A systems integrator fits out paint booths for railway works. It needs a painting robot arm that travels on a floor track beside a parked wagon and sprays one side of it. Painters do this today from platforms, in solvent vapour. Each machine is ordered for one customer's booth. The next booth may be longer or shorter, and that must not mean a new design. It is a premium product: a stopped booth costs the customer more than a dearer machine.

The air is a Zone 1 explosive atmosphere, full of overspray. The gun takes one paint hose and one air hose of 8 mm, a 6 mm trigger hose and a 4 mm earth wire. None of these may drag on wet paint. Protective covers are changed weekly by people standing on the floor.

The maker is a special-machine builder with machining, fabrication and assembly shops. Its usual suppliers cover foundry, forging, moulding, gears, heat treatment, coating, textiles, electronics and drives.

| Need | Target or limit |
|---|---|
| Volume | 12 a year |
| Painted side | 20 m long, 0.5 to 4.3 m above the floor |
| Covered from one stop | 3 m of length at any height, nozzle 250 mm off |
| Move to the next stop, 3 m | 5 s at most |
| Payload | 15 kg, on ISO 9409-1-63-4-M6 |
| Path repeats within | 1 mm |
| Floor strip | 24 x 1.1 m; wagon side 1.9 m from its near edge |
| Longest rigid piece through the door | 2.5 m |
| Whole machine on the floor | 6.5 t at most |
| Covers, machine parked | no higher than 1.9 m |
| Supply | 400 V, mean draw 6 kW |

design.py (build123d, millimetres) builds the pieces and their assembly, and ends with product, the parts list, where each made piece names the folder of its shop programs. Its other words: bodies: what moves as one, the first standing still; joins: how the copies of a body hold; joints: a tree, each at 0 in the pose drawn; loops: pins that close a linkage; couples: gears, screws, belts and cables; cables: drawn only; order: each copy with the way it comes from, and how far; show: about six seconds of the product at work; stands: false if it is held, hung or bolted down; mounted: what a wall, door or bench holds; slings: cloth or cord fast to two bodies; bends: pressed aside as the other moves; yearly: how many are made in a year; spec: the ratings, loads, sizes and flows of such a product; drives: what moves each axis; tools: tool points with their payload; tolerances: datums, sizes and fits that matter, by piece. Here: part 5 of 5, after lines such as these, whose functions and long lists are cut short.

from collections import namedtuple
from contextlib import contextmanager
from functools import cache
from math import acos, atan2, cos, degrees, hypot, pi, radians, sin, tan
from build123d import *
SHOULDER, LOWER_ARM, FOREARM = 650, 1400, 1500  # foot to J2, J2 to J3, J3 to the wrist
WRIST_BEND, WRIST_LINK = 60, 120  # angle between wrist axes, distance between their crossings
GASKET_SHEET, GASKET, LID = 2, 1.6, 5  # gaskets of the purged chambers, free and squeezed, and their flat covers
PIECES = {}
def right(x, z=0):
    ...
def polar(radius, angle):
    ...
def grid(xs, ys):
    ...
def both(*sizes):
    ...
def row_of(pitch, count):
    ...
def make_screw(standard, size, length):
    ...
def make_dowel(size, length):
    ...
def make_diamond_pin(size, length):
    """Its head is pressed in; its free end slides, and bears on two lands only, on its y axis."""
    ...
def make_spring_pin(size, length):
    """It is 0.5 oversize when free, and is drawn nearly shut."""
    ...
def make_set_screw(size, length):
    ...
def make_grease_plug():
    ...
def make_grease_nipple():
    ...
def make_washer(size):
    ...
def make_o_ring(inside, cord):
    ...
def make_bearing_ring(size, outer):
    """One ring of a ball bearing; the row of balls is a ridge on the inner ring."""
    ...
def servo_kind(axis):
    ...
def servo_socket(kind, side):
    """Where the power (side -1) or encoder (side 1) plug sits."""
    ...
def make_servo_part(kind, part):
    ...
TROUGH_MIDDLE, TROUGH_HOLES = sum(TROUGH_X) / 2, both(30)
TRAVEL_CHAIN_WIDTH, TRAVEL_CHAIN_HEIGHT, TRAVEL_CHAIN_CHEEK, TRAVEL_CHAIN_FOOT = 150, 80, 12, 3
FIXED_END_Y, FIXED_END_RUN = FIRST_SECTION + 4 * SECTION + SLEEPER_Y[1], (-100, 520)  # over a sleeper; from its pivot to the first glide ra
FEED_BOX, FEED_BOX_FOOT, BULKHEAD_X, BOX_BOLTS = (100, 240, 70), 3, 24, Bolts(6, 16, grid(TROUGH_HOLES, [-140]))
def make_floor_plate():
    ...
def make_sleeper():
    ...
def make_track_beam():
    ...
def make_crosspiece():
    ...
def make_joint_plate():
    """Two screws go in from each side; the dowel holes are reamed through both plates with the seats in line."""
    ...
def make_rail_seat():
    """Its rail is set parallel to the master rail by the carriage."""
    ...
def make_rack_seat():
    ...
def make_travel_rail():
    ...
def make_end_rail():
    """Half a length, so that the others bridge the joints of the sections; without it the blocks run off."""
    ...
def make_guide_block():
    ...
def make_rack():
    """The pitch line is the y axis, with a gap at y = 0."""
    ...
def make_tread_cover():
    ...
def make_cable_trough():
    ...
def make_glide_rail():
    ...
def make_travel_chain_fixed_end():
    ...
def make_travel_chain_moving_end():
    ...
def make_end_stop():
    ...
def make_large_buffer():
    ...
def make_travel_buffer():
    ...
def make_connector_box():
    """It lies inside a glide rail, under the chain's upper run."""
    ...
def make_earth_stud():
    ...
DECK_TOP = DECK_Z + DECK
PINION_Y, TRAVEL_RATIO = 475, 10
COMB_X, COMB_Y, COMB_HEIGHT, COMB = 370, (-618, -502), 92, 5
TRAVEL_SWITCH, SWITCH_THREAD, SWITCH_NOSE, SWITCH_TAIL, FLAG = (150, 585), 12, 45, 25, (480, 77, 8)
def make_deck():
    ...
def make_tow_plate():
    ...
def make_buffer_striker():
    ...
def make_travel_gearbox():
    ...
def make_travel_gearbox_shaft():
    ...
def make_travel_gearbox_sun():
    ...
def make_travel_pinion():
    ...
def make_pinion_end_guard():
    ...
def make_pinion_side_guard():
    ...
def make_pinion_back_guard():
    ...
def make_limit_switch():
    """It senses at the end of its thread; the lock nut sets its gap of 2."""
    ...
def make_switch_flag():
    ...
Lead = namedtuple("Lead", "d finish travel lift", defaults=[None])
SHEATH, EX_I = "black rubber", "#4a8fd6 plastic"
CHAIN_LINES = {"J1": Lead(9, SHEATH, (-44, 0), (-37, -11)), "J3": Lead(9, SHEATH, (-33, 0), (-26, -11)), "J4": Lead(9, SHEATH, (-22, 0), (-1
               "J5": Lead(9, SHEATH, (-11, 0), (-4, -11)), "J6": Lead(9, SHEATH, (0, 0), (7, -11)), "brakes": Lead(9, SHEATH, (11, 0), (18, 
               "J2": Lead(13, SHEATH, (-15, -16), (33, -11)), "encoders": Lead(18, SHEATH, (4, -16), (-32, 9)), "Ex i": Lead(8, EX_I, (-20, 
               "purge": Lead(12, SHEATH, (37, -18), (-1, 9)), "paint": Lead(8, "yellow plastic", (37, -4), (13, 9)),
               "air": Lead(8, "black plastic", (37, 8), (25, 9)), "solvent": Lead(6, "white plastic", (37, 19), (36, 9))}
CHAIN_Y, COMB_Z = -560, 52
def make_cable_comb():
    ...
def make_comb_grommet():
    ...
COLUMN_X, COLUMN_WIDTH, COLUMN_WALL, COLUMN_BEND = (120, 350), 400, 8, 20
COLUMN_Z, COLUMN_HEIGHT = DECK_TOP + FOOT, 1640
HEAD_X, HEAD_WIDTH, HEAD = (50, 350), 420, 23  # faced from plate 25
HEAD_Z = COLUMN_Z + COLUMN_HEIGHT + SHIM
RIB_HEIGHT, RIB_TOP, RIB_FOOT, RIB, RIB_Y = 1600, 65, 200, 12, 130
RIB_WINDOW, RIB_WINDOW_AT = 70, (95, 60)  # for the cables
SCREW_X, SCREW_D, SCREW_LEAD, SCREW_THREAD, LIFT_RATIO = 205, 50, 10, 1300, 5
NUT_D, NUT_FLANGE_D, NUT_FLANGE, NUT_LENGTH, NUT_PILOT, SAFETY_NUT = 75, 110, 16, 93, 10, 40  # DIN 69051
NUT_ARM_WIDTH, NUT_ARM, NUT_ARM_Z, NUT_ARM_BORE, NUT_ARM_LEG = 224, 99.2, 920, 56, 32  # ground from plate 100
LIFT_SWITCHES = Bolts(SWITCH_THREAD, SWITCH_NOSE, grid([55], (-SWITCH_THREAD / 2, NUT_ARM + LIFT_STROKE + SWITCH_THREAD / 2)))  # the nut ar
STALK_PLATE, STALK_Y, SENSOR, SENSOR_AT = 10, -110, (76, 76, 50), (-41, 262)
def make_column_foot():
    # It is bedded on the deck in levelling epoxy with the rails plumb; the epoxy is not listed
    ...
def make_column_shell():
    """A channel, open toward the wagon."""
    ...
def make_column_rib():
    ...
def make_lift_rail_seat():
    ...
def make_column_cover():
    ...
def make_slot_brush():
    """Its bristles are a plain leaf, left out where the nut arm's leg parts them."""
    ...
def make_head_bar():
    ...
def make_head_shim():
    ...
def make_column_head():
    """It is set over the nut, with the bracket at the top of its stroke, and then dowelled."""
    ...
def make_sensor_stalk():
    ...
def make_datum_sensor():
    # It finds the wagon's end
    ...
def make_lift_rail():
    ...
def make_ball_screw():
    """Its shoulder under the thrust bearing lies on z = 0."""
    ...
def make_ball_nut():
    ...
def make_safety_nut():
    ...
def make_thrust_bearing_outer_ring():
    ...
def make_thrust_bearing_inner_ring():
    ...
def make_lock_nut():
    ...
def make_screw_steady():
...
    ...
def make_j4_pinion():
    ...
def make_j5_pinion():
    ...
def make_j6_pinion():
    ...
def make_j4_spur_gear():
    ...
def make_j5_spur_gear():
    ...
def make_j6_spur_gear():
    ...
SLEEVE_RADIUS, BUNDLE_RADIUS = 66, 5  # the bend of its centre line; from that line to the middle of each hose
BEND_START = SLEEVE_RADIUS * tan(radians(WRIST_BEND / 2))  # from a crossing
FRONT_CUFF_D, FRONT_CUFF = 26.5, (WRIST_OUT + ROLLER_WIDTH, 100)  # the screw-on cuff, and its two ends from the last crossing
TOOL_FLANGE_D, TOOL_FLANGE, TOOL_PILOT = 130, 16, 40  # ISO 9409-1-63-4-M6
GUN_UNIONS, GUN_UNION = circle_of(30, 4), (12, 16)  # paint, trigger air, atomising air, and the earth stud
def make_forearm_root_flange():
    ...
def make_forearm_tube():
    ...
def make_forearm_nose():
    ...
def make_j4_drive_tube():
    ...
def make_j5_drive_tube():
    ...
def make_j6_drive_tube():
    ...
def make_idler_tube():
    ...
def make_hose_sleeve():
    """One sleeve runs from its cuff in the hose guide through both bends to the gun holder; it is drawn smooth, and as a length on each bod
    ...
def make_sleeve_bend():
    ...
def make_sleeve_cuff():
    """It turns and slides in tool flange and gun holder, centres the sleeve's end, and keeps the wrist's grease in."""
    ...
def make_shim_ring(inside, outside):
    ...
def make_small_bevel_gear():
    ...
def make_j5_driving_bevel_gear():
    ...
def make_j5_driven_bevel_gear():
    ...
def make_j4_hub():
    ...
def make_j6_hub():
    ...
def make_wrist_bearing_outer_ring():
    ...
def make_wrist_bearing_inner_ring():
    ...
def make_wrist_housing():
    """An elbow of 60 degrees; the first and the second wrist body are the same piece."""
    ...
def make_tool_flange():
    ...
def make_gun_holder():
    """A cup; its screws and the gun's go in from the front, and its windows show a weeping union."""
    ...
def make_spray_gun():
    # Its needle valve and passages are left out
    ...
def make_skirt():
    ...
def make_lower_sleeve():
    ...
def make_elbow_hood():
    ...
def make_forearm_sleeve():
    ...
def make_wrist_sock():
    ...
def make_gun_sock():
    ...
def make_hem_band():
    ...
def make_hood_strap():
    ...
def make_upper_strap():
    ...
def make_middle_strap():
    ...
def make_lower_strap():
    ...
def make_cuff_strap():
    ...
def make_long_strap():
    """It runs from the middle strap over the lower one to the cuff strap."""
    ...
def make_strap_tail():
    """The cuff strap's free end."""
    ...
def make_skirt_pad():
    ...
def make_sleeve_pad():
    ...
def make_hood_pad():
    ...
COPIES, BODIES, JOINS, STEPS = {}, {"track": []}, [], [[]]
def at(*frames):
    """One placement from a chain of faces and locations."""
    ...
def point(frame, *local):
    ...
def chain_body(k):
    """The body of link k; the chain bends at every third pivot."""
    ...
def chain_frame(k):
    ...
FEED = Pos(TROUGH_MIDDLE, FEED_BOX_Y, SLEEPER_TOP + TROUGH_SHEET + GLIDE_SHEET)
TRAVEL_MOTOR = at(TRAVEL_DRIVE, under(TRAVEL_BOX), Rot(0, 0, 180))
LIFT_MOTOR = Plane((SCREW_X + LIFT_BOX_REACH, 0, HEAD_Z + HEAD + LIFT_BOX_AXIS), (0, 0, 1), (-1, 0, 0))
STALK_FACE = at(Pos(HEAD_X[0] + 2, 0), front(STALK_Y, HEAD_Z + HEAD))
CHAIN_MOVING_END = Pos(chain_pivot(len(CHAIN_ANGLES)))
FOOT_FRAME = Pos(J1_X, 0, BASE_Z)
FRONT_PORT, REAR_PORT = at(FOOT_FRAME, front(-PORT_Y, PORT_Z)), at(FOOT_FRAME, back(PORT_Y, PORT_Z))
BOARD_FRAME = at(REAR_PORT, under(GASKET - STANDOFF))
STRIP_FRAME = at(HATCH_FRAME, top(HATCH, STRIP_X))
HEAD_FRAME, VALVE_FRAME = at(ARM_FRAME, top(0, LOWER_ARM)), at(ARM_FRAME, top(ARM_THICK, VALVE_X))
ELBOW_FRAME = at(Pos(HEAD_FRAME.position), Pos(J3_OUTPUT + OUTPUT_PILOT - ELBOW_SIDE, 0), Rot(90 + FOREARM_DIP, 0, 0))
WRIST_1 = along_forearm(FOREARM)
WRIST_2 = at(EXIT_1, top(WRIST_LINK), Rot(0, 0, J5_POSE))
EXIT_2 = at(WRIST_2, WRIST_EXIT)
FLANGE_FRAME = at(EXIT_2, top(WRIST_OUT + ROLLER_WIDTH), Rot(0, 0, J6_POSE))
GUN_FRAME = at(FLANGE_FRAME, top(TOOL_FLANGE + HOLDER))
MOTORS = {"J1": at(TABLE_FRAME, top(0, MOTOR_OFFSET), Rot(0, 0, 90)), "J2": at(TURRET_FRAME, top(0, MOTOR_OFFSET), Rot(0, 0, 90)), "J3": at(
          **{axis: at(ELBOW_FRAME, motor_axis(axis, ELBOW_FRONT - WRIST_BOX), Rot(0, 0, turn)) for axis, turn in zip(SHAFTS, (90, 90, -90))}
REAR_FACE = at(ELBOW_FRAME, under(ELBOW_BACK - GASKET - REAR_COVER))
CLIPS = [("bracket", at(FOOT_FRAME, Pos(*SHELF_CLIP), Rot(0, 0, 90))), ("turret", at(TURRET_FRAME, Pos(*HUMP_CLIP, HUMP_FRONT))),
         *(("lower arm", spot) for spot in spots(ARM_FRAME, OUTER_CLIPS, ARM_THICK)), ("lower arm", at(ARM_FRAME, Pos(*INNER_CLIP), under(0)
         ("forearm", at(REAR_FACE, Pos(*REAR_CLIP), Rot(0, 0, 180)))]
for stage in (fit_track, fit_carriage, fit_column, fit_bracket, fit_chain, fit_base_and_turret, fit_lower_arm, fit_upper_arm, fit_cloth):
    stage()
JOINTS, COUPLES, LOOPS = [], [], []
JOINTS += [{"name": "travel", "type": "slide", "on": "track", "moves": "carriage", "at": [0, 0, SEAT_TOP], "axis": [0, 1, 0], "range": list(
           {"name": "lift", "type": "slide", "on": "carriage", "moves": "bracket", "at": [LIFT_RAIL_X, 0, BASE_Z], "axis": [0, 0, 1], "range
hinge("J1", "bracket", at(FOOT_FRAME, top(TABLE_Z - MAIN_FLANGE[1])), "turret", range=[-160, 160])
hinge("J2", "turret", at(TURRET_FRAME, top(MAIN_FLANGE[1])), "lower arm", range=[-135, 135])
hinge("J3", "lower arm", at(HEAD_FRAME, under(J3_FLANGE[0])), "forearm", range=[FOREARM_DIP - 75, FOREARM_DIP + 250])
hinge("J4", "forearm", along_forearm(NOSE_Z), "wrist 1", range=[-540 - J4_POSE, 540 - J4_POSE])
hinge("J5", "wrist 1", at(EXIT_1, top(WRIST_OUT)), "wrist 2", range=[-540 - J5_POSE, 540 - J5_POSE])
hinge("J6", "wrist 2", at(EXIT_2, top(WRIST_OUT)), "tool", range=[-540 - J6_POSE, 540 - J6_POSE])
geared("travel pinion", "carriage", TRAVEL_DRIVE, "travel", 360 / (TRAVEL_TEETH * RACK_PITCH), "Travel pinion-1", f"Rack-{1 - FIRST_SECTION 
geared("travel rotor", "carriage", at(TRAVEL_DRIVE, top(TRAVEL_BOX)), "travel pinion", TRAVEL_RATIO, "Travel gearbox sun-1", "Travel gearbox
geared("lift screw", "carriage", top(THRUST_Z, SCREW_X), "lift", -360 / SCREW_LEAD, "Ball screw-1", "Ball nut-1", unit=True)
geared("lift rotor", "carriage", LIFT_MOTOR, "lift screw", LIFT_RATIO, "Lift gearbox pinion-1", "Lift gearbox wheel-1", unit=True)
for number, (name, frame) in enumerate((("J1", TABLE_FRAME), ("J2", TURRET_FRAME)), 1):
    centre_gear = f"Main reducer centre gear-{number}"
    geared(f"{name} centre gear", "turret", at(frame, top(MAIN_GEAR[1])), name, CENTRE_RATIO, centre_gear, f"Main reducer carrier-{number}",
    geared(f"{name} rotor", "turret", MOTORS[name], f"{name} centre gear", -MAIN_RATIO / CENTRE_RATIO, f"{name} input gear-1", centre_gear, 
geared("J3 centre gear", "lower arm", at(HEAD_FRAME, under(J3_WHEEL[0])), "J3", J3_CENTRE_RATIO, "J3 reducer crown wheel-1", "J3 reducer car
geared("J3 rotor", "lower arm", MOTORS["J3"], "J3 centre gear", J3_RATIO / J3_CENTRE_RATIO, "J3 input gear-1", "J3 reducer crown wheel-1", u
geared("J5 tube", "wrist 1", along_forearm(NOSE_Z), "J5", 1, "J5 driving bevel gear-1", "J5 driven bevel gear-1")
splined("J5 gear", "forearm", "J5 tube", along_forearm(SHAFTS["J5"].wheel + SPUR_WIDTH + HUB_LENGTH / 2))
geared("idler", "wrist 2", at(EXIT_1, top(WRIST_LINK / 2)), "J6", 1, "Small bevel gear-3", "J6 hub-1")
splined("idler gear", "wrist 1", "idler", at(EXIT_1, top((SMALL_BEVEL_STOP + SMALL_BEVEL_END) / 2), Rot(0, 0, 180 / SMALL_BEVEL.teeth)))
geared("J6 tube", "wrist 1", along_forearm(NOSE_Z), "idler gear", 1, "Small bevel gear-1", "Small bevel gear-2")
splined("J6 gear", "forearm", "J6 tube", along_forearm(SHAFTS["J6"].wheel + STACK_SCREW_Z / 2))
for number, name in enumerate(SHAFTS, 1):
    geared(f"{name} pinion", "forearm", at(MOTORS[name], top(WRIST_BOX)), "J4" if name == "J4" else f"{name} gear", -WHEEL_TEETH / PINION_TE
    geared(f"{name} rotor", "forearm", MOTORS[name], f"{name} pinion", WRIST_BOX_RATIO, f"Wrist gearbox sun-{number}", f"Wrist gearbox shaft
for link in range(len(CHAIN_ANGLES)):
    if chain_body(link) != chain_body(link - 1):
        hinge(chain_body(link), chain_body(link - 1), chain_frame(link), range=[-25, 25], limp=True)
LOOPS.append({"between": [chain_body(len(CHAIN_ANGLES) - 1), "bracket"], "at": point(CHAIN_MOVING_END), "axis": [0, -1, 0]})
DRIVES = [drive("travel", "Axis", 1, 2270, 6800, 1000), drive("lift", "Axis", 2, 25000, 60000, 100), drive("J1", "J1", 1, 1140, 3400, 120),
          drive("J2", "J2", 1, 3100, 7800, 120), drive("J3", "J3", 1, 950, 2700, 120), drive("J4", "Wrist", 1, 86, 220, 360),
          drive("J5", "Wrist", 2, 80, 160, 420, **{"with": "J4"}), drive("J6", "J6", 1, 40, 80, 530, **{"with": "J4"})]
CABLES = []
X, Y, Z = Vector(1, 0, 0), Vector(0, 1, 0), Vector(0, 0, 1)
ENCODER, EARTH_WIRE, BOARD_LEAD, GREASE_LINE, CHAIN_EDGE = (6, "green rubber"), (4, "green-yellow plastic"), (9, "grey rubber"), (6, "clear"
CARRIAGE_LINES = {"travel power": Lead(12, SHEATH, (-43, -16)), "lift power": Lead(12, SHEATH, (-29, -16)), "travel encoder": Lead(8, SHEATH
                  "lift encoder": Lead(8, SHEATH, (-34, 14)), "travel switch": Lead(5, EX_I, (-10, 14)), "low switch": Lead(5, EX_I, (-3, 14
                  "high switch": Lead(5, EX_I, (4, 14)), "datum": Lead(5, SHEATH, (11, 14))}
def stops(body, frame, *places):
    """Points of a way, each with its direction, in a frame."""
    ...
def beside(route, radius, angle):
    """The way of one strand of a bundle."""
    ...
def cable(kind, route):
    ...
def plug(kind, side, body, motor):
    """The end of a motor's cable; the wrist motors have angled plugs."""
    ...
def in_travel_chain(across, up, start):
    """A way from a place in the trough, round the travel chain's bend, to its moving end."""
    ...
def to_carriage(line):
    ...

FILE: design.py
def lay_carriage_cables():
    world = Plane.XY
    for across, up in grid(both((TRAVEL_CHAIN_WIDTH - TRAVEL_CHAIN_CHEEK) / 2), both((TRAVEL_CHAIN_HEIGHT - TRAVEL_CHAIN_CHEEK) / 2)):
        route = in_travel_chain(across, up, FIXED_END_Y + FIXED_END_RUN[0] - 20)
        cable(CHAIN_EDGE, route[:-1] + [("carriage", route[-1][1] - Y * 20, Y)])
    window_x, window_z = COLUMN_X[1] + RIB_WINDOW_AT[0], COLUMN_Z + RIB_WINDOW_AT[1]
    start = stops("carriage", world, ((window_x, -RIB_Y - 60, window_z), Y), ((window_x, -RIB_Y + 20, window_z), Y))
    upward = start + stops("carriage", world, ((390, 0, 640), Z), ((390, 0, 1850), Z))
    across = start + stops("carriage", world, ((window_x, 300, window_z), Y), ((300, PINION_Y, 560), (-1, 0, 0.4)))
    routes = {}
    for side, kind in ((-1, "power"), (1, "encoder")):
        end = plug("Axis", side, "carriage", LIFT_MOTOR)
        y = end[0][1].Y
        routes[f"lift {kind}"] = beside(upward, 9, 90 + 45 * side) + stops("carriage", world, ((375, y, 2050), Z), ((417, y, 2095), X), ((459, y, 2040), -Z), ((504, y, 1980), X), ((550, y, 2035), Z)) + end
        routes[f"travel {kind}"] = beside(across, 9, 270 + 45 * side) + plug("Axis", side, "carriage", TRAVEL_MOTOR)
    routes["travel switch"] = beside(across, 20, 270) + stops("carriage", world, ((190, 550, 545), (-1, 1, -0.7)), ((*TRAVEL_SWITCH, DECK_TOP + SWITCH_TAIL), -Z))
    for name, (y, z), route in zip(("low switch", "high switch"), LIFT_SWITCHES.points, (beside(upward, 20, 90)[:-1], beside(upward, 20, 0))):
        routes[name] = route + stops("carriage", right(COLUMN_X[1], NUT_ARM_Z), ((y, z - 45, SWITCH_TAIL + 28), Y), ((y, z, SWITCH_TAIL), -Z))
    routes["datum"] = (beside(upward, 20, 180) + stops("carriage", world, ((385, -105, HEAD_Z + HEAD - 30), Z))
                       + stops("carriage", STALK_FACE, ((270, 12, 14), -X), ((40, 12, 14), -X), ((7, 45, 14), Y), ((7, 150, 14), Y), ((SENSOR_AT[0], SENSOR_AT[1] - SENSOR[1] / 2, 20), Y)))
    for name, line in CARRIAGE_LINES.items():
        cable(line, to_carriage(line) + routes[name])
    y, z = -NUT_NIPPLE[0], SLIDER_Z + NUT_NIPPLE[1]
    cable(GREASE_LINE, stops("bracket", world, ((SLIDER_X - SLIDER + 5.5, y, z), X), ((SCREW_X - 40, y, z), X), ((SCREW_X, -NUT_FLANGE_D / 2, z), Y)))


def to_bracket(name):
    """A line's way through both chains."""
    across, up = CHAIN_LINES[name].lift
    route = to_carriage(CHAIN_LINES[name]) + stops("carriage", Pos(0, CHAIN_Y + across), ((COMB_X + 3 * COMB, 0, DECK_TOP + COMB_Z + up), -X), ((300, 0, DECK_TOP + COMB_Z + up), -X),
                                                   ((CHAIN_START[0] + up, 0, 570), Z))
    for k in range(1, len(CHAIN_ANGLES), 2):
        route += stops(chain_body(k), chain_frame(k), ((CHAIN_PITCH / 2, -up, -across), X))
    return route + stops("bracket", CHAIN_MOVING_END, ((-up, across, -100), -Z))


def through_gland(name):
    (across, up), (x, z) = CHAIN_LINES[name].lift, GLANDS[name][1]
    return (to_bracket(name) + stops("bracket", CHAIN_MOVING_END, ((x / 2 - 50, across / 2 + 90, up - 190), (x / 200 - 0.5, 1, 0)))
            + stops("bracket", FRONT_PORT, ((x, z - 58, 92), Y), ((x, z, 34), -Z), ((x, z, -40), -Z)))


def terminal(side, y):
    """A lead that leaves the top of the terminal strip: side -1 is the row toward the arm."""
    return stops("bracket", STRIP_FRAME, ((side * STRIP_ROWS / 2, y, STRIP[2]), Z))


def backward(route):
    return [(body, spot, -heading) for body, spot, heading in reversed(route)]


def lay_arm_cables():
    foot = FOOT_FRAME
    poles = dict(zip(MOTORS, row_of(26, len(MOTORS))), encoders=-88)
    cable(CHAIN_LINES["purge"], through_gland("purge")[:-1] + stops("bracket", FRONT_PORT, ((*GLANDS["purge"][1], GASKET), -Z)))  # it blows freely into the base
    for name, y in poles.items():
        over = stops("bracket", foot, ((STRIP_X - 18, y - 58, 80), (0.5, 1, 0)))
        cable(CHAIN_LINES[name], through_gland(name) + over + backward(terminal(1, y)))
    drivers, brakes = (stops("bracket", BOARD_FRAME, ((*spot, BOARD_THICK), Z), ((*spot, 90), Z)) for spot in BOARD_PLUGS.values())
    cable(CHAIN_LINES["brakes"], through_gland("brakes") + stops("bracket", foot, ((-60, 0, 85), Y)) + backward(drivers))
    cable(BOARD_LEAD, brakes + backward(terminal(1, 90)))
    through_j1 = stops("bracket", foot, ((0, 0, 135), Z), ((0, 0, BASE_HEIGHT), Z)) + stops("turret", foot, ((0, 0, TABLE_Z), Z))
    to_j2 = through_j1 + stops("turret", foot, ((-35, -75, 362), (-0.6, -0.8, 0.1)), ((-125, -165, 440), (-0.3, -0.2, 1)))
    through_j2 = (to_j2 + stops("turret", foot, ((-145, -95, 600), (0, 0.8, 0.6)), ((-65, 0, SHOULDER), X))
                  + stops("lower arm", foot, ((85, 0, SHOULDER), X), ((150, 0, SHOULDER + 70), Z), ((140, 0, 1400), Z)))
    elbow = SHOULDER + LOWER_ARM
    through_j3 = (through_j2 + stops("lower arm", foot, ((160, 79, elbow - 370), Z), ((165, 79, elbow - 105), Z), ((183, 48, elbow - 18), (0, -0.8, 0.6)), ((133, 0, elbow), -X))
                  + stops("forearm", ELBOW_FRAME, ((128, 0, 0), -X)))
    for number, (axis, motor) in enumerate(MOTORS.items()):
        for side, kind, radius in ((-1, (CHAIN_LINES[axis].d, "orange rubber"), 16), (1, ENCODER, 18)):
            angle = 60 * number + 15 * side
            x, y, z = servo_socket(servo_kind(axis), side)
            if axis == "J1":
                route = beside(to_j2, radius, angle)[:-1] + stops("turret", motor, ((x - 75, y, z + 60), -Z)) + plug(axis, side, "turret", motor)
            elif axis == "J2":
                route = beside(through_j1, radius, angle) + stops("turret", foot, ((-45, 90 + 9 * side, 365), (-0.8, 0.5, 0.2))) + plug(axis, side, "turret", motor)
            elif axis == "J3":
                route = beside(through_j2, radius, angle) + stops("lower arm", motor, ((x - 38, y, z - 45), Z)) + plug(axis, side, "lower arm", motor)
            else:
                round_guide = stops("forearm", ELBOW_FRAME, ((19, 33, 7 * side - 20), (-0.87, 0.5, 0))) if axis == "J4" else []
                route = beside(through_j3, radius, angle) + round_guide + plug(servo_kind(axis), side, "forearm", motor)
            cable(kind, terminal(-1, poles[axis] + 6 * side) + route)


def lay_hoses():
    """Paint, solvent, air, the Ex i leads and the gun's earth run outside the purged chambers, from clip to clip, with a loop at each joint."""
    foot, middle = FOOT_FRAME, (10 + VALVE_BODY[2]) / 2
    shelf, hump, low, high, inner, rear = (stops(body, place, ((-8, 0, CLIP_HEIGHT), X), ((8, 0, CLIP_HEIGHT), X)) for body, place in CLIPS)

    def round_j1(body, angle, z, side):
        return stops(body, foot, ((*polar(370, angle), z), (*polar(side, angle + 90), 1 - abs(side))))

    def round_bend(body, crossing):
        centre = at(crossing, Pos(0, -SLEEVE_RADIUS, -BEND_START))
        return [spot for angle in (0, WRIST_BEND / 2, WRIST_BEND) for spot in stops(body, at(centre, Rot(angle, 0, 0)), ((0, SLEEVE_RADIUS, 0), Z))]

    to_valves = (shelf + round_j1("bracket", 30, 72, 1) + round_j1("bracket", 75, 72, 1) + round_j1("turret", 87, 150, 0) + round_j1("turret", 75, 228, -1)
                 + round_j1("turret", 35, 228, -1) + round_j1("turret", -5, 228, -1) + stops("turret", foot, ((220, -170, 290), (-1, 0, 0.25))) + hump
                 + stops("turret", foot, ((190, 170, 385), (0.8, 0.6, 0.3)), ((275, 200, 560), (0, -0.3, 1))) + low + high)
    over_shelf = stops("bracket", foot, ((96, -450, -150), Y), ((96, -345, -50), Z), ((165, -335, CLIP_HEIGHT + 6), X), ((300, -330, CLIP_HEIGHT), X), ((370, -260, CLIP_HEIGHT), Y))
    for number, name in enumerate(("paint", "earth", "air", "solvent", "Ex i")):
        route = beside(over_shelf + to_valves, 8, 72 * number) + stops("lower arm", VALVE_FRAME, ((-VALVE_BODY[0] / 2, 16 * (number - 2), middle), X))
        if name == "earth":
            cable(EARTH_WIRE, stops("bracket", COPIES["Earth stud"][-1], ((0, 6.5, 6), Y)) + route[len(over_shelf):])
        else:
            cable(CHAIN_LINES[name], to_bracket(name) + route)
    to_elbow = (stops("lower arm", foot, ((232, 108, 1535), (-0.4, 1, 0)), ((185, 134, 1535), -X), ((95, 134, 1535), -X), ((43, 92, 1570), (0, -0.8, 0.6))) + inner
                + stops("lower arm", foot, ((45, -50, 1800), Z), ((50, 110, 1880), (0, 0.9, 0.4)), ((50, 168, 2050), Z)) + rear)
    to_gun = (stops("forearm", ELBOW_FRAME, ((36, 0, GUIDE_END - 30), -X), ((0, 0, GUIDE_END + 6), Z), ((0, 0, SHAFTS["J6"].start), Z))
              + round_bend("wrist 1", WRIST_1) + round_bend("wrist 2", WRIST_2) + stops("tool", EXIT_2, ((0, 0, FRONT_CUFF[1]), Z)))
    unions = stops("tool", GUN_FRAME, *(((x, y, -GUN_UNION[1]), Z) for x, y in GUN_UNIONS))
    outlets = stops("lower arm", VALVE_FRAME, *(((x, -VALVE_BODY[1] / 2, middle), -Y) for x in row_of(10, 6)))
    for number, kind in enumerate((CHAIN_LINES["paint"], (6, "black plastic"), CHAIN_LINES["air"], EARTH_WIRE)):
        route = beside(to_elbow + to_gun, BUNDLE_RADIUS, 90 * number)
        cable(kind, [outlets[number + 1], *route, min(unions, key=lambda union: (union[1] - route[-1][1]).length)])
    for outlet, angle, ((x, y), (d, _)) in zip(outlets[::5], (225, 315), PURGE_UNITS.values()):
        cable((4, EX_I), [outlet] + beside(to_elbow, 10, angle) + stops("forearm", REAR_FACE, ((x + d / 2, y, 18), -X)))


def lay_earth_wires():
    track, deck, shelf, _ = COPIES["Earth stud"]
    cable(EARTH_WIRE, stops("track", track, ((6.5, 0, 6), X)) + stops("track", FEED, ((-20, FEED_BOX[1] / 2, 25), -Y)))
    cable(EARTH_WIRE, to_carriage(Lead(*EARTH_WIRE, (18, 14))) + stops("carriage", Plane.XY, ((TROUGH_MIDDLE, -480, DECK_TOP + COMB_Z + 35), Y)) + stops("carriage", deck, ((6.5, 0, 6), (-1, 0, -0.3))))
    cable(EARTH_WIRE, stops("bracket", shelf, ((-4.6, -4.6, 6), (-1, -1, 0))) + stops("bracket", STRIP_FRAME, ((STRIP[0] / 2, 80, 35), -X)))


for stage in (lay_carriage_cables, lay_arm_cables, lay_hoses, lay_earth_wires):
    stage()


if __name__ == "__main__":
    assembly = Compound(children=[
        *[place * make_floor_plate() for place in COPIES["Floor plate"]],  # Floor plate
        *[place * make_sleeper() for place in COPIES["Sleeper"]],  # Sleeper
        *[place * make_track_beam() for place in COPIES["Track beam"]],  # Track beam
        *[place * make_crosspiece() for place in COPIES["Crosspiece"]],  # Crosspiece
        *[place * make_rack_seat() for place in COPIES["Rack seat"]],  # Rack seat
        *[place * make_rail_seat() for place in COPIES["Rail seat"]],  # Rail seat
        *[place * make_joint_plate() for place in COPIES["Joint plate"]],  # Joint plate
        *[place * make_end_stop() for place in COPIES["End stop"]],  # End stop
        *[place * make_travel_rail() for place in COPIES["Travel rail"]],  # Travel rail
        *[place * make_rack() for place in COPIES["Rack"]],  # Rack
        *[place * make_tread_cover() for place in COPIES["Tread cover"]],  # Tread cover
        *[place * make_switch_flag() for place in COPIES["Switch flag"]],  # Switch flag
        *[place * make_guide_block() for place in COPIES["Guide block"]],  # Guide block
        *[place * make_end_rail() for place in COPIES["End rail"]],  # End rail
        *[place * make_cable_trough() for place in COPIES["Cable trough"]],  # Cable trough
        *[place * make_glide_rail() for place in COPIES["Glide rail"]],  # Glide rail
        *[place * make_connector_box() for place in COPIES["Connector box"]],  # Connector box
        *[place * make_earth_stud() for place in COPIES["Earth stud"]],  # Earth stud
        *[place * make_travel_buffer() for place in COPIES["Travel buffer"]],  # Travel buffer
        *[place * make_deck() for place in COPIES["Deck"]],  # Deck
        *[place * make_cable_comb() for place in COPIES["Cable comb"]],  # Cable comb
        *[place * make_chain_post() for place in COPIES["Chain post"]],  # Chain post
        *[place * make_pinion_end_guard() for place in COPIES["Pinion end guard"]],  # Pinion end guard
        *[place * make_pinion_side_guard() for place in COPIES["Pinion side guard"]],  # Pinion side guard
        *[place * make_pinion_back_guard() for place in COPIES["Pinion back guard"]],  # Pinion back guard
        *[place * make_buffer_striker() for place in COPIES["Buffer striker"]],  # Buffer striker
        *[place * make_limit_switch() for place in COPIES["Limit switch"]],  # Limit switch
        *[place * make_comb_grommet() for place in COPIES["Comb grommet"]],  # Comb grommet
        *[place * make_tow_plate() for place in COPIES["Tow plate"]],  # Tow plate
        *[place * make_travel_chain_fixed_end() for place in COPIES["Travel chain fixed end"]],  # Travel chain fixed end
        *[place * make_travel_chain_moving_end() for place in COPIES["Travel chain moving end"]],  # Travel chain moving end
        *[place * make_travel_gearbox() for place in COPIES["Travel gearbox"]],  # Travel gearbox
        *[place * make_travel_gearbox_shaft() for place in COPIES["Travel gearbox shaft"]],  # Travel gearbox shaft
        *[place * make_travel_gearbox_sun() for place in COPIES["Travel gearbox sun"]],  # Travel gearbox sun
        *[place * make_travel_pinion() for place in COPIES["Travel pinion"]],  # Travel pinion
        *[place * make_servo_part("Axis", "stator") for place in COPIES["Axis motor stator"]],  # Axis motor stator
        *[place * make_servo_part("Axis", "rotor") for place in COPIES["Axis motor rotor"]],  # Axis motor rotor
        *[place * make_servo_part("Axis", "brake") for place in COPIES["Axis motor brake"]],  # Axis motor brake
        *[place * make_servo_part("Axis", "encoder") for place in COPIES["Axis motor encoder"]],  # Axis motor encoder
        *[place * make_column_foot() for place in COPIES["Column foot"]],  # Column foot
        *[place * make_column_shell() for place in COPIES["Column shell"]],  # Column shell
        *[place * make_column_rib() for place in COPIES["Column rib"]],  # Column rib
        *[place * make_lift_rail_seat() for place in COPIES["Lift rail seat"]],  # Lift rail seat
        *[place * make_head_bar() for place in COPIES["Head bar"]],  # Head bar
        *[place * make_head_shim() for place in COPIES["Head shim"]],  # Head shim
        *[place * make_column_head() for place in COPIES["Column head"]],  # Column head
        *[place * make_sensor_stalk() for place in COPIES["Sensor stalk"]],  # Sensor stalk
        *[place * make_large_buffer() for place in COPIES["Large buffer"]],  # Large buffer
        *[place * make_lift_rail() for place in COPIES["Lift rail"]],  # Lift rail
        *[place * make_slot_brush() for place in COPIES["Slot brush"]],  # Slot brush
        *[place * make_ball_screw() for place in COPIES["Ball screw"]],  # Ball screw
        *[place * make_ball_nut() for place in COPIES["Ball nut"]],  # Ball nut
        *[place * make_safety_nut() for place in COPIES["Safety nut"]],  # Safety nut
        *[place * make_nut_arm() for place in COPIES["Nut arm"]],  # Nut arm
        *[place * make_thrust_bearing_inner_ring() for place in COPIES["Thrust bearing inner ring"]],  # Thrust bearing inner ring
        *[place * make_thrust_bearing_outer_ring() for place in COPIES["Thrust bearing outer ring"]],  # Thrust bearing outer ring
        *[place * make_lock_nut() for place in COPIES["Lock nut"]],  # Lock nut
        *[place * make_bearing_ring(25, outer=False) for place in COPIES["Bearing 25 inner ring"]],  # Bearing 25 inner ring
        *[place * make_bearing_ring(25, outer=True) for place in COPIES["Bearing 25 outer ring"]],  # Bearing 25 outer ring
        *[place * make_screw_steady() for place in COPIES["Screw steady"]],  # Screw steady
        *[place * make_steady_shim() for place in COPIES["Steady shim"]],  # Steady shim
        *[place * make_column_cover() for place in COPIES["Column cover"]],  # Column cover
        *[place * make_small_buffer() for place in COPIES["Small buffer"]],  # Small buffer
        *[place * make_lift_gearbox() for place in COPIES["Lift gearbox"]],  # Lift gearbox
        *[place * make_lift_gearbox_wheel() for place in COPIES["Lift gearbox wheel"]],  # Lift gearbox wheel
        *[place * make_lift_gearbox_pinion() for place in COPIES["Lift gearbox pinion"]],  # Lift gearbox pinion
        *[place * make_datum_sensor() for place in COPIES["Datum sensor"]],  # Datum sensor
        *[place * make_lift_prop() for place in COPIES["Lift prop"]],  # Lift prop
        *[place * make_slider_plate() for place in COPIES["Slider plate"]],  # Slider plate
        *[place * make_bracket_cheek() for place in COPIES["Bracket cheek"]],  # Bracket cheek
        *[place * make_chain_arm() for place in COPIES["Chain arm"]],  # Chain arm
        *[place * make_shelf() for place in COPIES["Shelf"]],  # Shelf
        *[place * make_grease_nipple() for place in COPIES["Grease nipple"]],  # Grease nipple
        *[place * make_chain_fixed_end() for place in COPIES["Chain fixed end"]],  # Chain fixed end
        *[place * make_chain_moving_end() for place in COPIES["Chain moving end"]],  # Chain moving end
        *[place * make_chain_pivot() for place in COPIES["Chain pivot"]],  # Chain pivot
        *[place * make_chain_link() for place in COPIES["Chain link"]],  # Chain link
        *[place * make_turret_table() for place in COPIES["Turret table"]],  # Turret table
        *[place * make_tube_seal() for place in COPIES["Tube seal"]],  # Tube seal
        *[place * make_main_reducer_case() for place in COPIES["Main reducer case"]],  # Main reducer case
        *[place * make_main_reducer_carrier() for place in COPIES["Main reducer carrier"]],  # Main reducer carrier
        *[place * make_main_reducer_centre_gear() for place in COPIES["Main reducer centre gear"]],  # Main reducer centre gear
        *[place * make_servo_part("J1", "stator") for place in COPIES["J1 motor stator"]],  # J1 motor stator
        *[place * make_servo_part("J1", "rotor") for place in COPIES["J1 motor rotor"]],  # J1 motor rotor
        *[place * make_servo_part("J1", "brake") for place in COPIES["J1 motor brake"]],  # J1 motor brake
        *[place * make_servo_part("J1", "encoder") for place in COPIES["J1 motor encoder"]],  # J1 motor encoder
        *[place * make_j1_input_gear() for place in COPIES["J1 input gear"]],  # J1 input gear
        *[place * make_turret_housing() for place in COPIES["Turret housing"]],  # Turret housing
        *[place * make_diamond_pin(12, 40) for place in COPIES["Diamond pin 12x40"]],  # Diamond pin 12x40
        *[place * make_stop_post() for place in COPIES["Stop post"]],  # Stop post
        *[place * make_post_buffer() for place in COPIES["Post buffer"]],  # Post buffer
        *[place * make_grease_plug() for place in COPIES["Grease plug"]],  # Grease plug
        *[place * make_base() for place in COPIES["Base"]],  # Base
        *[place * make_port_gasket() for place in COPIES["Port gasket"]],  # Port gasket
        *[place * make_gland_plate() for place in COPIES["Gland plate"]],  # Gland plate
        *[place * make_gland(20) for place in COPIES["Gland M20"]],  # Gland M20
        *[place * make_gland(25) for place in COPIES["Gland M25"]],  # Gland M25
        *[place * make_gland(16) for place in COPIES["Gland M16"]],  # Gland M16
        *[place * make_board_lid() for place in COPIES["Board lid"]],  # Board lid
        *[place * make_standoff() for place in COPIES["Standoff"]],  # Standoff
        *[place * make_brake_board() for place in COPIES["Brake board"]],  # Brake board
        *[place * make_hatch_gasket() for place in COPIES["Hatch gasket"]],  # Hatch gasket
        *[place * make_hatch() for place in COPIES["Hatch"]],  # Hatch
        *[place * make_terminal_strip() for place in COPIES["Terminal strip"]],  # Terminal strip
        *[place * make_servo_part("J2", "stator") for place in COPIES["J2 motor stator"]],  # J2 motor stator
        *[place * make_servo_part("J2", "rotor") for place in COPIES["J2 motor rotor"]],  # J2 motor rotor
        *[place * make_servo_part("J2", "brake") for place in COPIES["J2 motor brake"]],  # J2 motor brake
        *[place * make_servo_part("J2", "encoder") for place in COPIES["J2 motor encoder"]],  # J2 motor encoder
        *[place * make_j2_input_gear() for place in COPIES["J2 input gear"]],  # J2 input gear
        *[place * make_turret_gasket() for place in COPIES["Turret gasket"]],  # Turret gasket
        *[place * make_turret_cover() for place in COPIES["Turret cover"]],  # Turret cover
        *[place * make_motor_can() for place in COPIES["Motor can"]],  # Motor can
        *[place * make_motor_can_end() for place in COPIES["Motor can end"]],  # Motor can end
        *[place * make_lower_arm() for place in COPIES["Lower arm"]],  # Lower arm
        *[place * make_j3_reducer_case() for place in COPIES["J3 reducer case"]],  # J3 reducer case
        *[place * make_j3_reducer_carrier() for place in COPIES["J3 reducer carrier"]],  # J3 reducer carrier
        *[place * make_j3_reducer_crown_wheel() for place in COPIES["J3 reducer crown wheel"]],  # J3 reducer crown wheel
        *[place * make_servo_part("J3", "stator") for place in COPIES["J3 motor stator"]],  # J3 motor stator
        *[place * make_servo_part("J3", "rotor") for place in COPIES["J3 motor rotor"]],  # J3 motor rotor
        *[place * make_servo_part("J3", "brake") for place in COPIES["J3 motor brake"]],  # J3 motor brake
        *[place * make_servo_part("J3", "encoder") for place in COPIES["J3 motor encoder"]],  # J3 motor encoder
        *[place * make_j3_input_gear() for place in COPIES["J3 input gear"]],  # J3 input gear
        *[place * make_hub_gasket() for place in COPIES["Hub gasket"]],  # Hub gasket
        *[place * make_hub_cover() for place in COPIES["Hub cover"]],  # Hub cover
        *[place * make_head_gasket() for place in COPIES["Head gasket"]],  # Head gasket
        *[place * make_head_cover() for place in COPIES["Head cover"]],  # Head cover
        *[place * make_paint_valve_block() for place in COPIES["Paint valve block"]],  # Paint valve block
        *[place * make_hose_clip() for place in COPIES["Hose clip"]],  # Hose clip
        *[place * make_elbow_housing() for place in COPIES["Elbow housing"]],  # Elbow housing
        *[place * make_gear_case() for place in COPIES["Gear case"]],  # Gear case
        *[place * make_bearing_ring(70, outer=False) for place in COPIES["Bearing 70 inner ring"]],  # Bearing 70 inner ring
        *[place * make_bearing_ring(70, outer=True) for place in COPIES["Bearing 70 outer ring"]],  # Bearing 70 outer ring
        *[place * make_bearing_ring(15, outer=False) for place in COPIES["Bearing 15 inner ring"]],  # Bearing 15 inner ring
        *[place * make_bearing_ring(15, outer=True) for place in COPIES["Bearing 15 outer ring"]],  # Bearing 15 outer ring
        *[place * make_shaft_seal() for place in COPIES["Shaft seal"]],  # Shaft seal
        *[place * make_forearm_tube() for place in COPIES["Forearm tube"]],  # Forearm tube
        *[place * make_forearm_root_flange() for place in COPIES["Forearm root flange"]],  # Forearm root flange
        *[place * make_forearm_nose() for place in COPIES["Forearm nose"]],  # Forearm nose
        *[place * make_spring_pin(6, 12) for place in COPIES["Spring pin 6x12"]],  # Spring pin 6x12
        *[place * make_j4_drive_tube() for place in COPIES["J4 drive tube"]],  # J4 drive tube
        *[place * make_j4_hub() for place in COPIES["J4 hub"]],  # J4 hub
        *[place * make_bearing_ring(50, outer=False) for place in COPIES["Bearing 50 inner ring"]],  # Bearing 50 inner ring
        *[place * make_bearing_ring(50, outer=True) for place in COPIES["Bearing 50 outer ring"]],  # Bearing 50 outer ring
        *[place * make_j4_spur_gear() for place in COPIES["J4 spur gear"]],  # J4 spur gear
        *[place * make_wrist_bearing_outer_ring() for place in COPIES["Wrist bearing outer ring"]],  # Wrist bearing outer ring
        *[place * make_wrist_bearing_inner_ring() for place in COPIES["Wrist bearing inner ring"]],  # Wrist bearing inner ring
        *[place * make_j5_drive_tube() for place in COPIES["J5 drive tube"]],  # J5 drive tube
        *[place * make_j5_driving_bevel_gear() for place in COPIES["J5 driving bevel gear"]],  # J5 driving bevel gear
        *[place * make_shim_ring(50, 62) for place in COPIES["Shim ring 50"]],  # Shim ring 50
        *[place * make_bearing_ring(35, outer=False) for place in COPIES["Bearing 35 inner ring"]],  # Bearing 35 inner ring
        *[place * make_bearing_ring(35, outer=True) for place in COPIES["Bearing 35 outer ring"]],  # Bearing 35 outer ring
        *[place * make_j5_spur_gear() for place in COPIES["J5 spur gear"]],  # J5 spur gear
        *[place * make_j6_drive_tube() for place in COPIES["J6 drive tube"]],  # J6 drive tube
        *[place * make_small_bevel_gear() for place in COPIES["Small bevel gear"]],  # Small bevel gear
        *[place * make_shim_ring(35, 45) for place in COPIES["Shim ring 35"]],  # Shim ring 35

        *[place * make_j6_spur_gear() for place in COPIES["J6 spur gear"]],  # J6 spur gear
        *[place * make_wrist_housing() for place in COPIES["Wrist housing"]],  # Wrist housing
        *[place * make_j5_driven_bevel_gear() for place in COPIES["J5 driven bevel gear"]],  # J5 driven bevel gear
        *[place * make_idler_tube() for place in COPIES["Idler tube"]],  # Idler tube
        *[place * make_j6_hub() for place in COPIES["J6 hub"]],  # J6 hub
        *[place * make_tool_flange() for place in COPIES["Tool flange"]],  # Tool flange
        *[place * make_motor_plate() for place in COPIES["Motor plate"]],  # Motor plate
        *[place * make_hub_seal() for place in COPIES["Hub seal"]],  # Hub seal
        *[place * make_wrist_gearbox() for place in COPIES["Wrist gearbox"]],  # Wrist gearbox
        *[place * make_wrist_gearbox_shaft() for place in COPIES["Wrist gearbox shaft"]],  # Wrist gearbox shaft
        *[place * make_wrist_gearbox_sun() for place in COPIES["Wrist gearbox sun"]],  # Wrist gearbox sun
        *[place * make_j4_pinion() for place in COPIES["J4 pinion"]],  # J4 pinion
        *[place * make_spring_pin(6, 32) for place in COPIES["Spring pin 6x32"]],  # Spring pin 6x32
        *[place * make_servo_part("Wrist", "stator") for place in COPIES["Wrist motor stator"]],  # Wrist motor stator
        *[place * make_servo_part("Wrist", "rotor") for place in COPIES["Wrist motor rotor"]],  # Wrist motor rotor
        *[place * make_servo_part("Wrist", "brake") for place in COPIES["Wrist motor brake"]],  # Wrist motor brake
        *[place * make_servo_part("Wrist", "encoder") for place in COPIES["Wrist motor encoder"]],  # Wrist motor encoder
        *[place * make_j5_pinion() for place in COPIES["J5 pinion"]],  # J5 pinion
        *[place * make_j6_pinion() for place in COPIES["J6 pinion"]],  # J6 pinion
        *[place * make_servo_part("J6", "stator") for place in COPIES["J6 motor stator"]],  # J6 motor stator
        *[place * make_servo_part("J6", "rotor") for place in COPIES["J6 motor rotor"]],  # J6 motor rotor
        *[place * make_servo_part("J6", "brake") for place in COPIES["J6 motor brake"]],  # J6 motor brake
        *[place * make_servo_part("J6", "encoder") for place in COPIES["J6 motor encoder"]],  # J6 motor encoder
        *[place * make_hose_guide() for place in COPIES["Hose guide"]],  # Hose guide
        *[place * make_diamond_pin(8, 40) for place in COPIES["Diamond pin 8x40"]],  # Diamond pin 8x40
        *[place * make_elbow_gasket() for place in COPIES["Elbow gasket"]],  # Elbow gasket
        *[place * make_elbow_cover() for place in COPIES["Elbow cover"]],  # Elbow cover
        *[place * make_rear_gasket() for place in COPIES["Rear gasket"]],  # Rear gasket
        *[place * make_rear_cover() for place in COPIES["Rear cover"]],  # Rear cover
        *[place * make_guide_seal() for place in COPIES["Guide seal"]],  # Guide seal
        *[place * make_purge_outlet_valve() for place in COPIES["Purge outlet valve"]],  # Purge outlet valve
        *[place * make_purge_switch() for place in COPIES["Purge switch"]],  # Purge switch
        *[place * make_gun_holder() for place in COPIES["Gun holder"]],  # Gun holder
        *[place * make_hose_sleeve() for place in COPIES["Hose sleeve"]],  # Hose sleeve
        *[place * make_sleeve_bend() for place in COPIES["Sleeve bend"]],  # Sleeve bend
        *[place * make_sleeve_cuff() for place in COPIES["Sleeve cuff"]],  # Sleeve cuff
        *[place * make_spray_gun() for place in COPIES["Spray gun"]],  # Spray gun
        *[place * make_skirt_pad() for place in COPIES["Skirt pad"]],  # Skirt pad
        *[place * make_sleeve_pad() for place in COPIES["Sleeve pad"]],  # Sleeve pad
        *[place * make_hood_pad() for place in COPIES["Hood pad"]],  # Hood pad
        *[place * make_skirt() for place in COPIES["Skirt"]],  # Skirt
        *[place * make_lower_sleeve() for place in COPIES["Lower sleeve"]],  # Lower sleeve
        *[place * make_hem_band() for place in COPIES["Hem band"]],  # Hem band
        *[place * make_forearm_sleeve() for place in COPIES["Forearm sleeve"]],  # Forearm sleeve
        *[place * make_upper_strap() for place in COPIES["Upper strap"]],  # Upper strap
        *[place * make_middle_strap() for place in COPIES["Middle strap"]],  # Middle strap
        *[place * make_lower_strap() for place in COPIES["Lower strap"]],  # Lower strap
        *[place * make_cuff_strap() for place in COPIES["Cuff strap"]],  # Cuff strap
        *[place * make_long_strap() for place in COPIES["Long strap"]],  # Long strap
        *[place * make_strap_tail() for place in COPIES["Strap tail"]],  # Strap tail
        *[place * make_elbow_hood() for place in COPIES["Elbow hood"]],  # Elbow hood
        *[place * make_hood_strap() for place in COPIES["Hood strap"]],  # Hood strap
        *[place * make_wrist_sock() for place in COPIES["Wrist sock"]],  # Wrist sock
        *[place * make_gun_sock() for place in COPIES["Gun sock"]],  # Gun sock
        *[place * make_screw("ISO7380", 6, 10) for place in COPIES["Button screw M6x10, thread lock"]],  # Button screw M6x10, thread lock
        *[place * make_screw("ISO4762", 3, 6) for place in COPIES["Cap screw M3x6, thread lock"]],  # Cap screw M3x6, thread lock
        *[place * make_screw("ISO4762", 5, 16) for place in COPIES["Cap screw M5x16"]],  # Cap screw M5x16
        *[place * make_screw("ISO4762", 5, 20) for place in COPIES["Cap screw M5x20"]],  # Cap screw M5x20
        *[place * make_screw("ISO4762", 5, 25) for place in COPIES["Cap screw M5x25"]],  # Cap screw M5x25
        *[place * make_screw("ISO4762", 6, 12) for place in COPIES["Cap screw M6x12, thread lock"]],  # Cap screw M6x12, thread lock
        *[place * make_screw("ISO4762", 6, 16) for place in COPIES["Cap screw M6x16, thread lock"]],  # Cap screw M6x16, thread lock
        *[place * make_screw("ISO4762", 6, 20) for place in COPIES["Cap screw M6x20"]],  # Cap screw M6x20
        *[place * make_screw("ISO4762", 6, 25) for place in COPIES["Cap screw M6x25"]],  # Cap screw M6x25
        *[place * make_screw("ISO4762", 6, 40) for place in COPIES["Cap screw M6x40"]],  # Cap screw M6x40
        *[place * make_screw("ISO4762", 8, 25) for place in COPIES["Cap screw M8x25"]],  # Cap screw M8x25
        *[place * make_screw("ISO4762", 8, 45) for place in COPIES["Cap screw M8x45"]],  # Cap screw M8x45
        *[place * make_screw("ISO4762", 8, 60) for place in COPIES["Cap screw M8x60"]],  # Cap screw M8x60
        *[place * make_screw("ISO4762", 10, 25) for place in COPIES["Cap screw M10x25, thread lock"]],  # Cap screw M10x25, thread lock
        *[place * make_screw("ISO4762", 10, 35) for place in COPIES["Cap screw M10x35"]],  # Cap screw M10x35
        *[place * make_screw("ISO4762", 10, 40) for place in COPIES["Cap screw M10x40"]],  # Cap screw M10x40
        *[place * make_screw("ISO4762", 12, 25) for place in COPIES["Cap screw M12x25, thread lock"]],  # Cap screw M12x25, thread lock
        *[place * make_screw("ISO4762", 12, 30) for place in COPIES["Cap screw M12x30, thread lock"]],  # Cap screw M12x30, thread lock
        *[place * make_screw("ISO4762", 12, 35) for place in COPIES["Cap screw M12x35"]],  # Cap screw M12x35
        *[place * make_screw("ISO4762", 12, 40) for place in COPIES["Cap screw M12x40"]],  # Cap screw M12x40
        *[place * make_screw("ISO4762", 12, 45) for place in COPIES["Cap screw M12x45"]],  # Cap screw M12x45
        *[place * make_screw("ISO4762", 16, 45) for place in COPIES["Cap screw M16x45"]],  # Cap screw M16x45
        *[place * make_screw("ISO4762", 16, 50) for place in COPIES["Cap screw M16x50"]],  # Cap screw M16x50
        *[place * make_screw("ISO4762", 20, 55) for place in COPIES["Cap screw M20x55, thread lock"]],  # Cap screw M20x55, thread lock
        *[place * make_dowel(6, 16) for place in COPIES["Dowel pin 6x16"]],  # Dowel pin 6x16
        *[place * make_dowel(8, 40) for place in COPIES["Dowel pin 8x40"]],  # Dowel pin 8x40
        *[place * make_dowel(12, 30) for place in COPIES["Dowel pin 12x30"]],  # Dowel pin 12x30
        *[place * make_dowel(12, 40) for place in COPIES["Dowel pin 12x40"]],  # Dowel pin 12x40
        *[place * make_screw("ISO4017", 20, 40) for place in COPIES["Hexagon bolt M20x40, thread lock"]],  # Hexagon bolt M20x40, thread lock
        *[place * make_o_ring(305, 3) for place in COPIES["O-ring 305x3"]],  # O-ring 305x3
        *[place * make_set_screw(5, 6) for place in COPIES["Set screw M5x6, thread lock"]],  # Set screw M5x6, thread lock
        *[place * make_washer(12) for place in COPIES["Washer M12"]],  # Washer M12
        *[place * make_washer(16) for place in COPIES["Washer M16"]],  # Washer M16
    ])


def pose(seconds, *values):
    return {"move": dict(zip(("travel", "lift", "J1", "J2", "J3", "J4", "J5", "J6"), values)), "seconds": seconds}


product = {
    "name": "Wagon painting robot: six-axis arm on a lift column and floor track",
    "yearly": 12,
    "pieces": PIECES,
    "bodies": BODIES,
    "joins": JOINS,
    "joints": JOINTS,
    "loops": LOOPS,
    "couples": COUPLES,
    "slings": [["Lower sleeve-1", "turret", "lower arm"], ["Elbow hood-1", "lower arm", "forearm"]],
    "bends": [[f"Slot brush-{k}", "Nut arm-1"] for k in (1, 2)],
    "drives": DRIVES,
    "tools": [{"on": "Tool flange-1", "at": point(FLANGE_FRAME, 0, 0, TOOL_FLANGE), "payload_kg": 15}],
    # The cabinet stands outside the booth and is left out: its lines end at the connector box in the trough.
    # Supply rails, all from the cabinet, each behind its breaker:
    #   400 V three-phase, 32 A, through the main contactor to eight servo drivers
    #   24 V, 6 A, through the brake contactor and a link on the brake board to each driver's own brake output; a held button there frees one brake at a time
    #   5 V, 1 A, from the drivers to the encoders; 24 V, 0.5 A, to the datum sensor, and through Ex i barriers to switches and valves
    # Driver (rated current / limit), and each motor's own screened cable:
    #   travel, lift   6.5 / 20 A, 6.5 / 16 A   12 mm (4 x 2.5, and 2 x 1 for the brake) in the travel chain; encoders 8 mm
    #   J1             6.5 / 20 A               9 mm (4 x 1.5) in both chains to the terminal strip, then orange, with a brake pair, through J1
    #   J2             15 / 38 A                13 mm (4 x 4) likewise, through J1
    #   J3             5.5 / 16 A               9 mm likewise, through J1 and J2
    #   J4, J5         2.5 / 6.4 A, 2.5 / 5 A   9 mm likewise, through J1, J2 and J3
    #   J6             1.4 / 2.8 A              9 mm likewise
    # Arm encoders: one 18 mm cable of twelve screened pairs to the strip, then a green 6 mm lead each.
    # Arm brakes: six outputs, four returns and the link in one 9 mm cable to the brake board, where each has its fuse and a 33 V clamp for a fast close; a grey lead goes on to the strip.
    # Earth: green-yellow 6 mm2 wires from the box to studs on track and deck, from the strip to the shelf, and from the shelf by the valve block to the gun;
    #   the rails bond the track's sections, and each motor's earth core the link that it is screwed to.
    # Ex i, in light blue leads that share no cable or plug with the rest: three limit switches; one 8 mm cable to the paint valve block
    #   for its pilot valves, which shut the gun without current, and on from there to the purge's pressure and flow switches.
    # Purge: both contactors, and the encoders' supply, stay off until the outlet's flow switch has seen 600 L/min for two minutes (ten changes of air);
    #   after that the pressure switch beside it must hold 0.5 mbar.
    # The stop buttons are on the cabinet and the booth's doors, and each door has an Ex i switch, wired to the cabinet; the reset button is outside the booth.
    # A stop button, an open door, a limit switch, a driver's fault or a loss of pressure opens both contactors:
    #   the drives are cut and all brakes close.
    "cables": CABLES,
    "order": STEPS[0],
    "show": [pose(1.2, 0, 0, -10, 16, 5, 20, -30, 40), pose(1.5, 0, 550, -10, -12, 30, 0, 20, -40), pose(1, 600, 550, 0, -12, 30, -20, 0, 0), pose(1.5, 600, 0, 0, 16, 5, 20, -30, 40), pose(1, 0, 0, 0, 0, 0, 0, 0, 0)],
    # These are set in line first; their dowel holes, listed with each piece, are then reamed through both
    "tolerances": {"together": [["Joint plate", "Joint plate"], ["Column foot", "Deck"], ["Column head", "Head bar"]]},
    "stands": False,
    "mounted": [name for name in BODIES["track"] if name.startswith("Floor plate")],
    "spec": {"grams": 5600000, "volts": 400, "watts": 6000,
             "mates": [["Tool flange-1", "PCD 63"]],
             "flows": [{"of": "air", "bar": 0.02, "in": point(FRONT_PORT, *GLANDS["purge"][1], -20), "out": point(REAR_FACE, *PURGE_UNITS["Purge outlet valve"][0], -REAR_COVER - 4), "bore": 20}]},
}
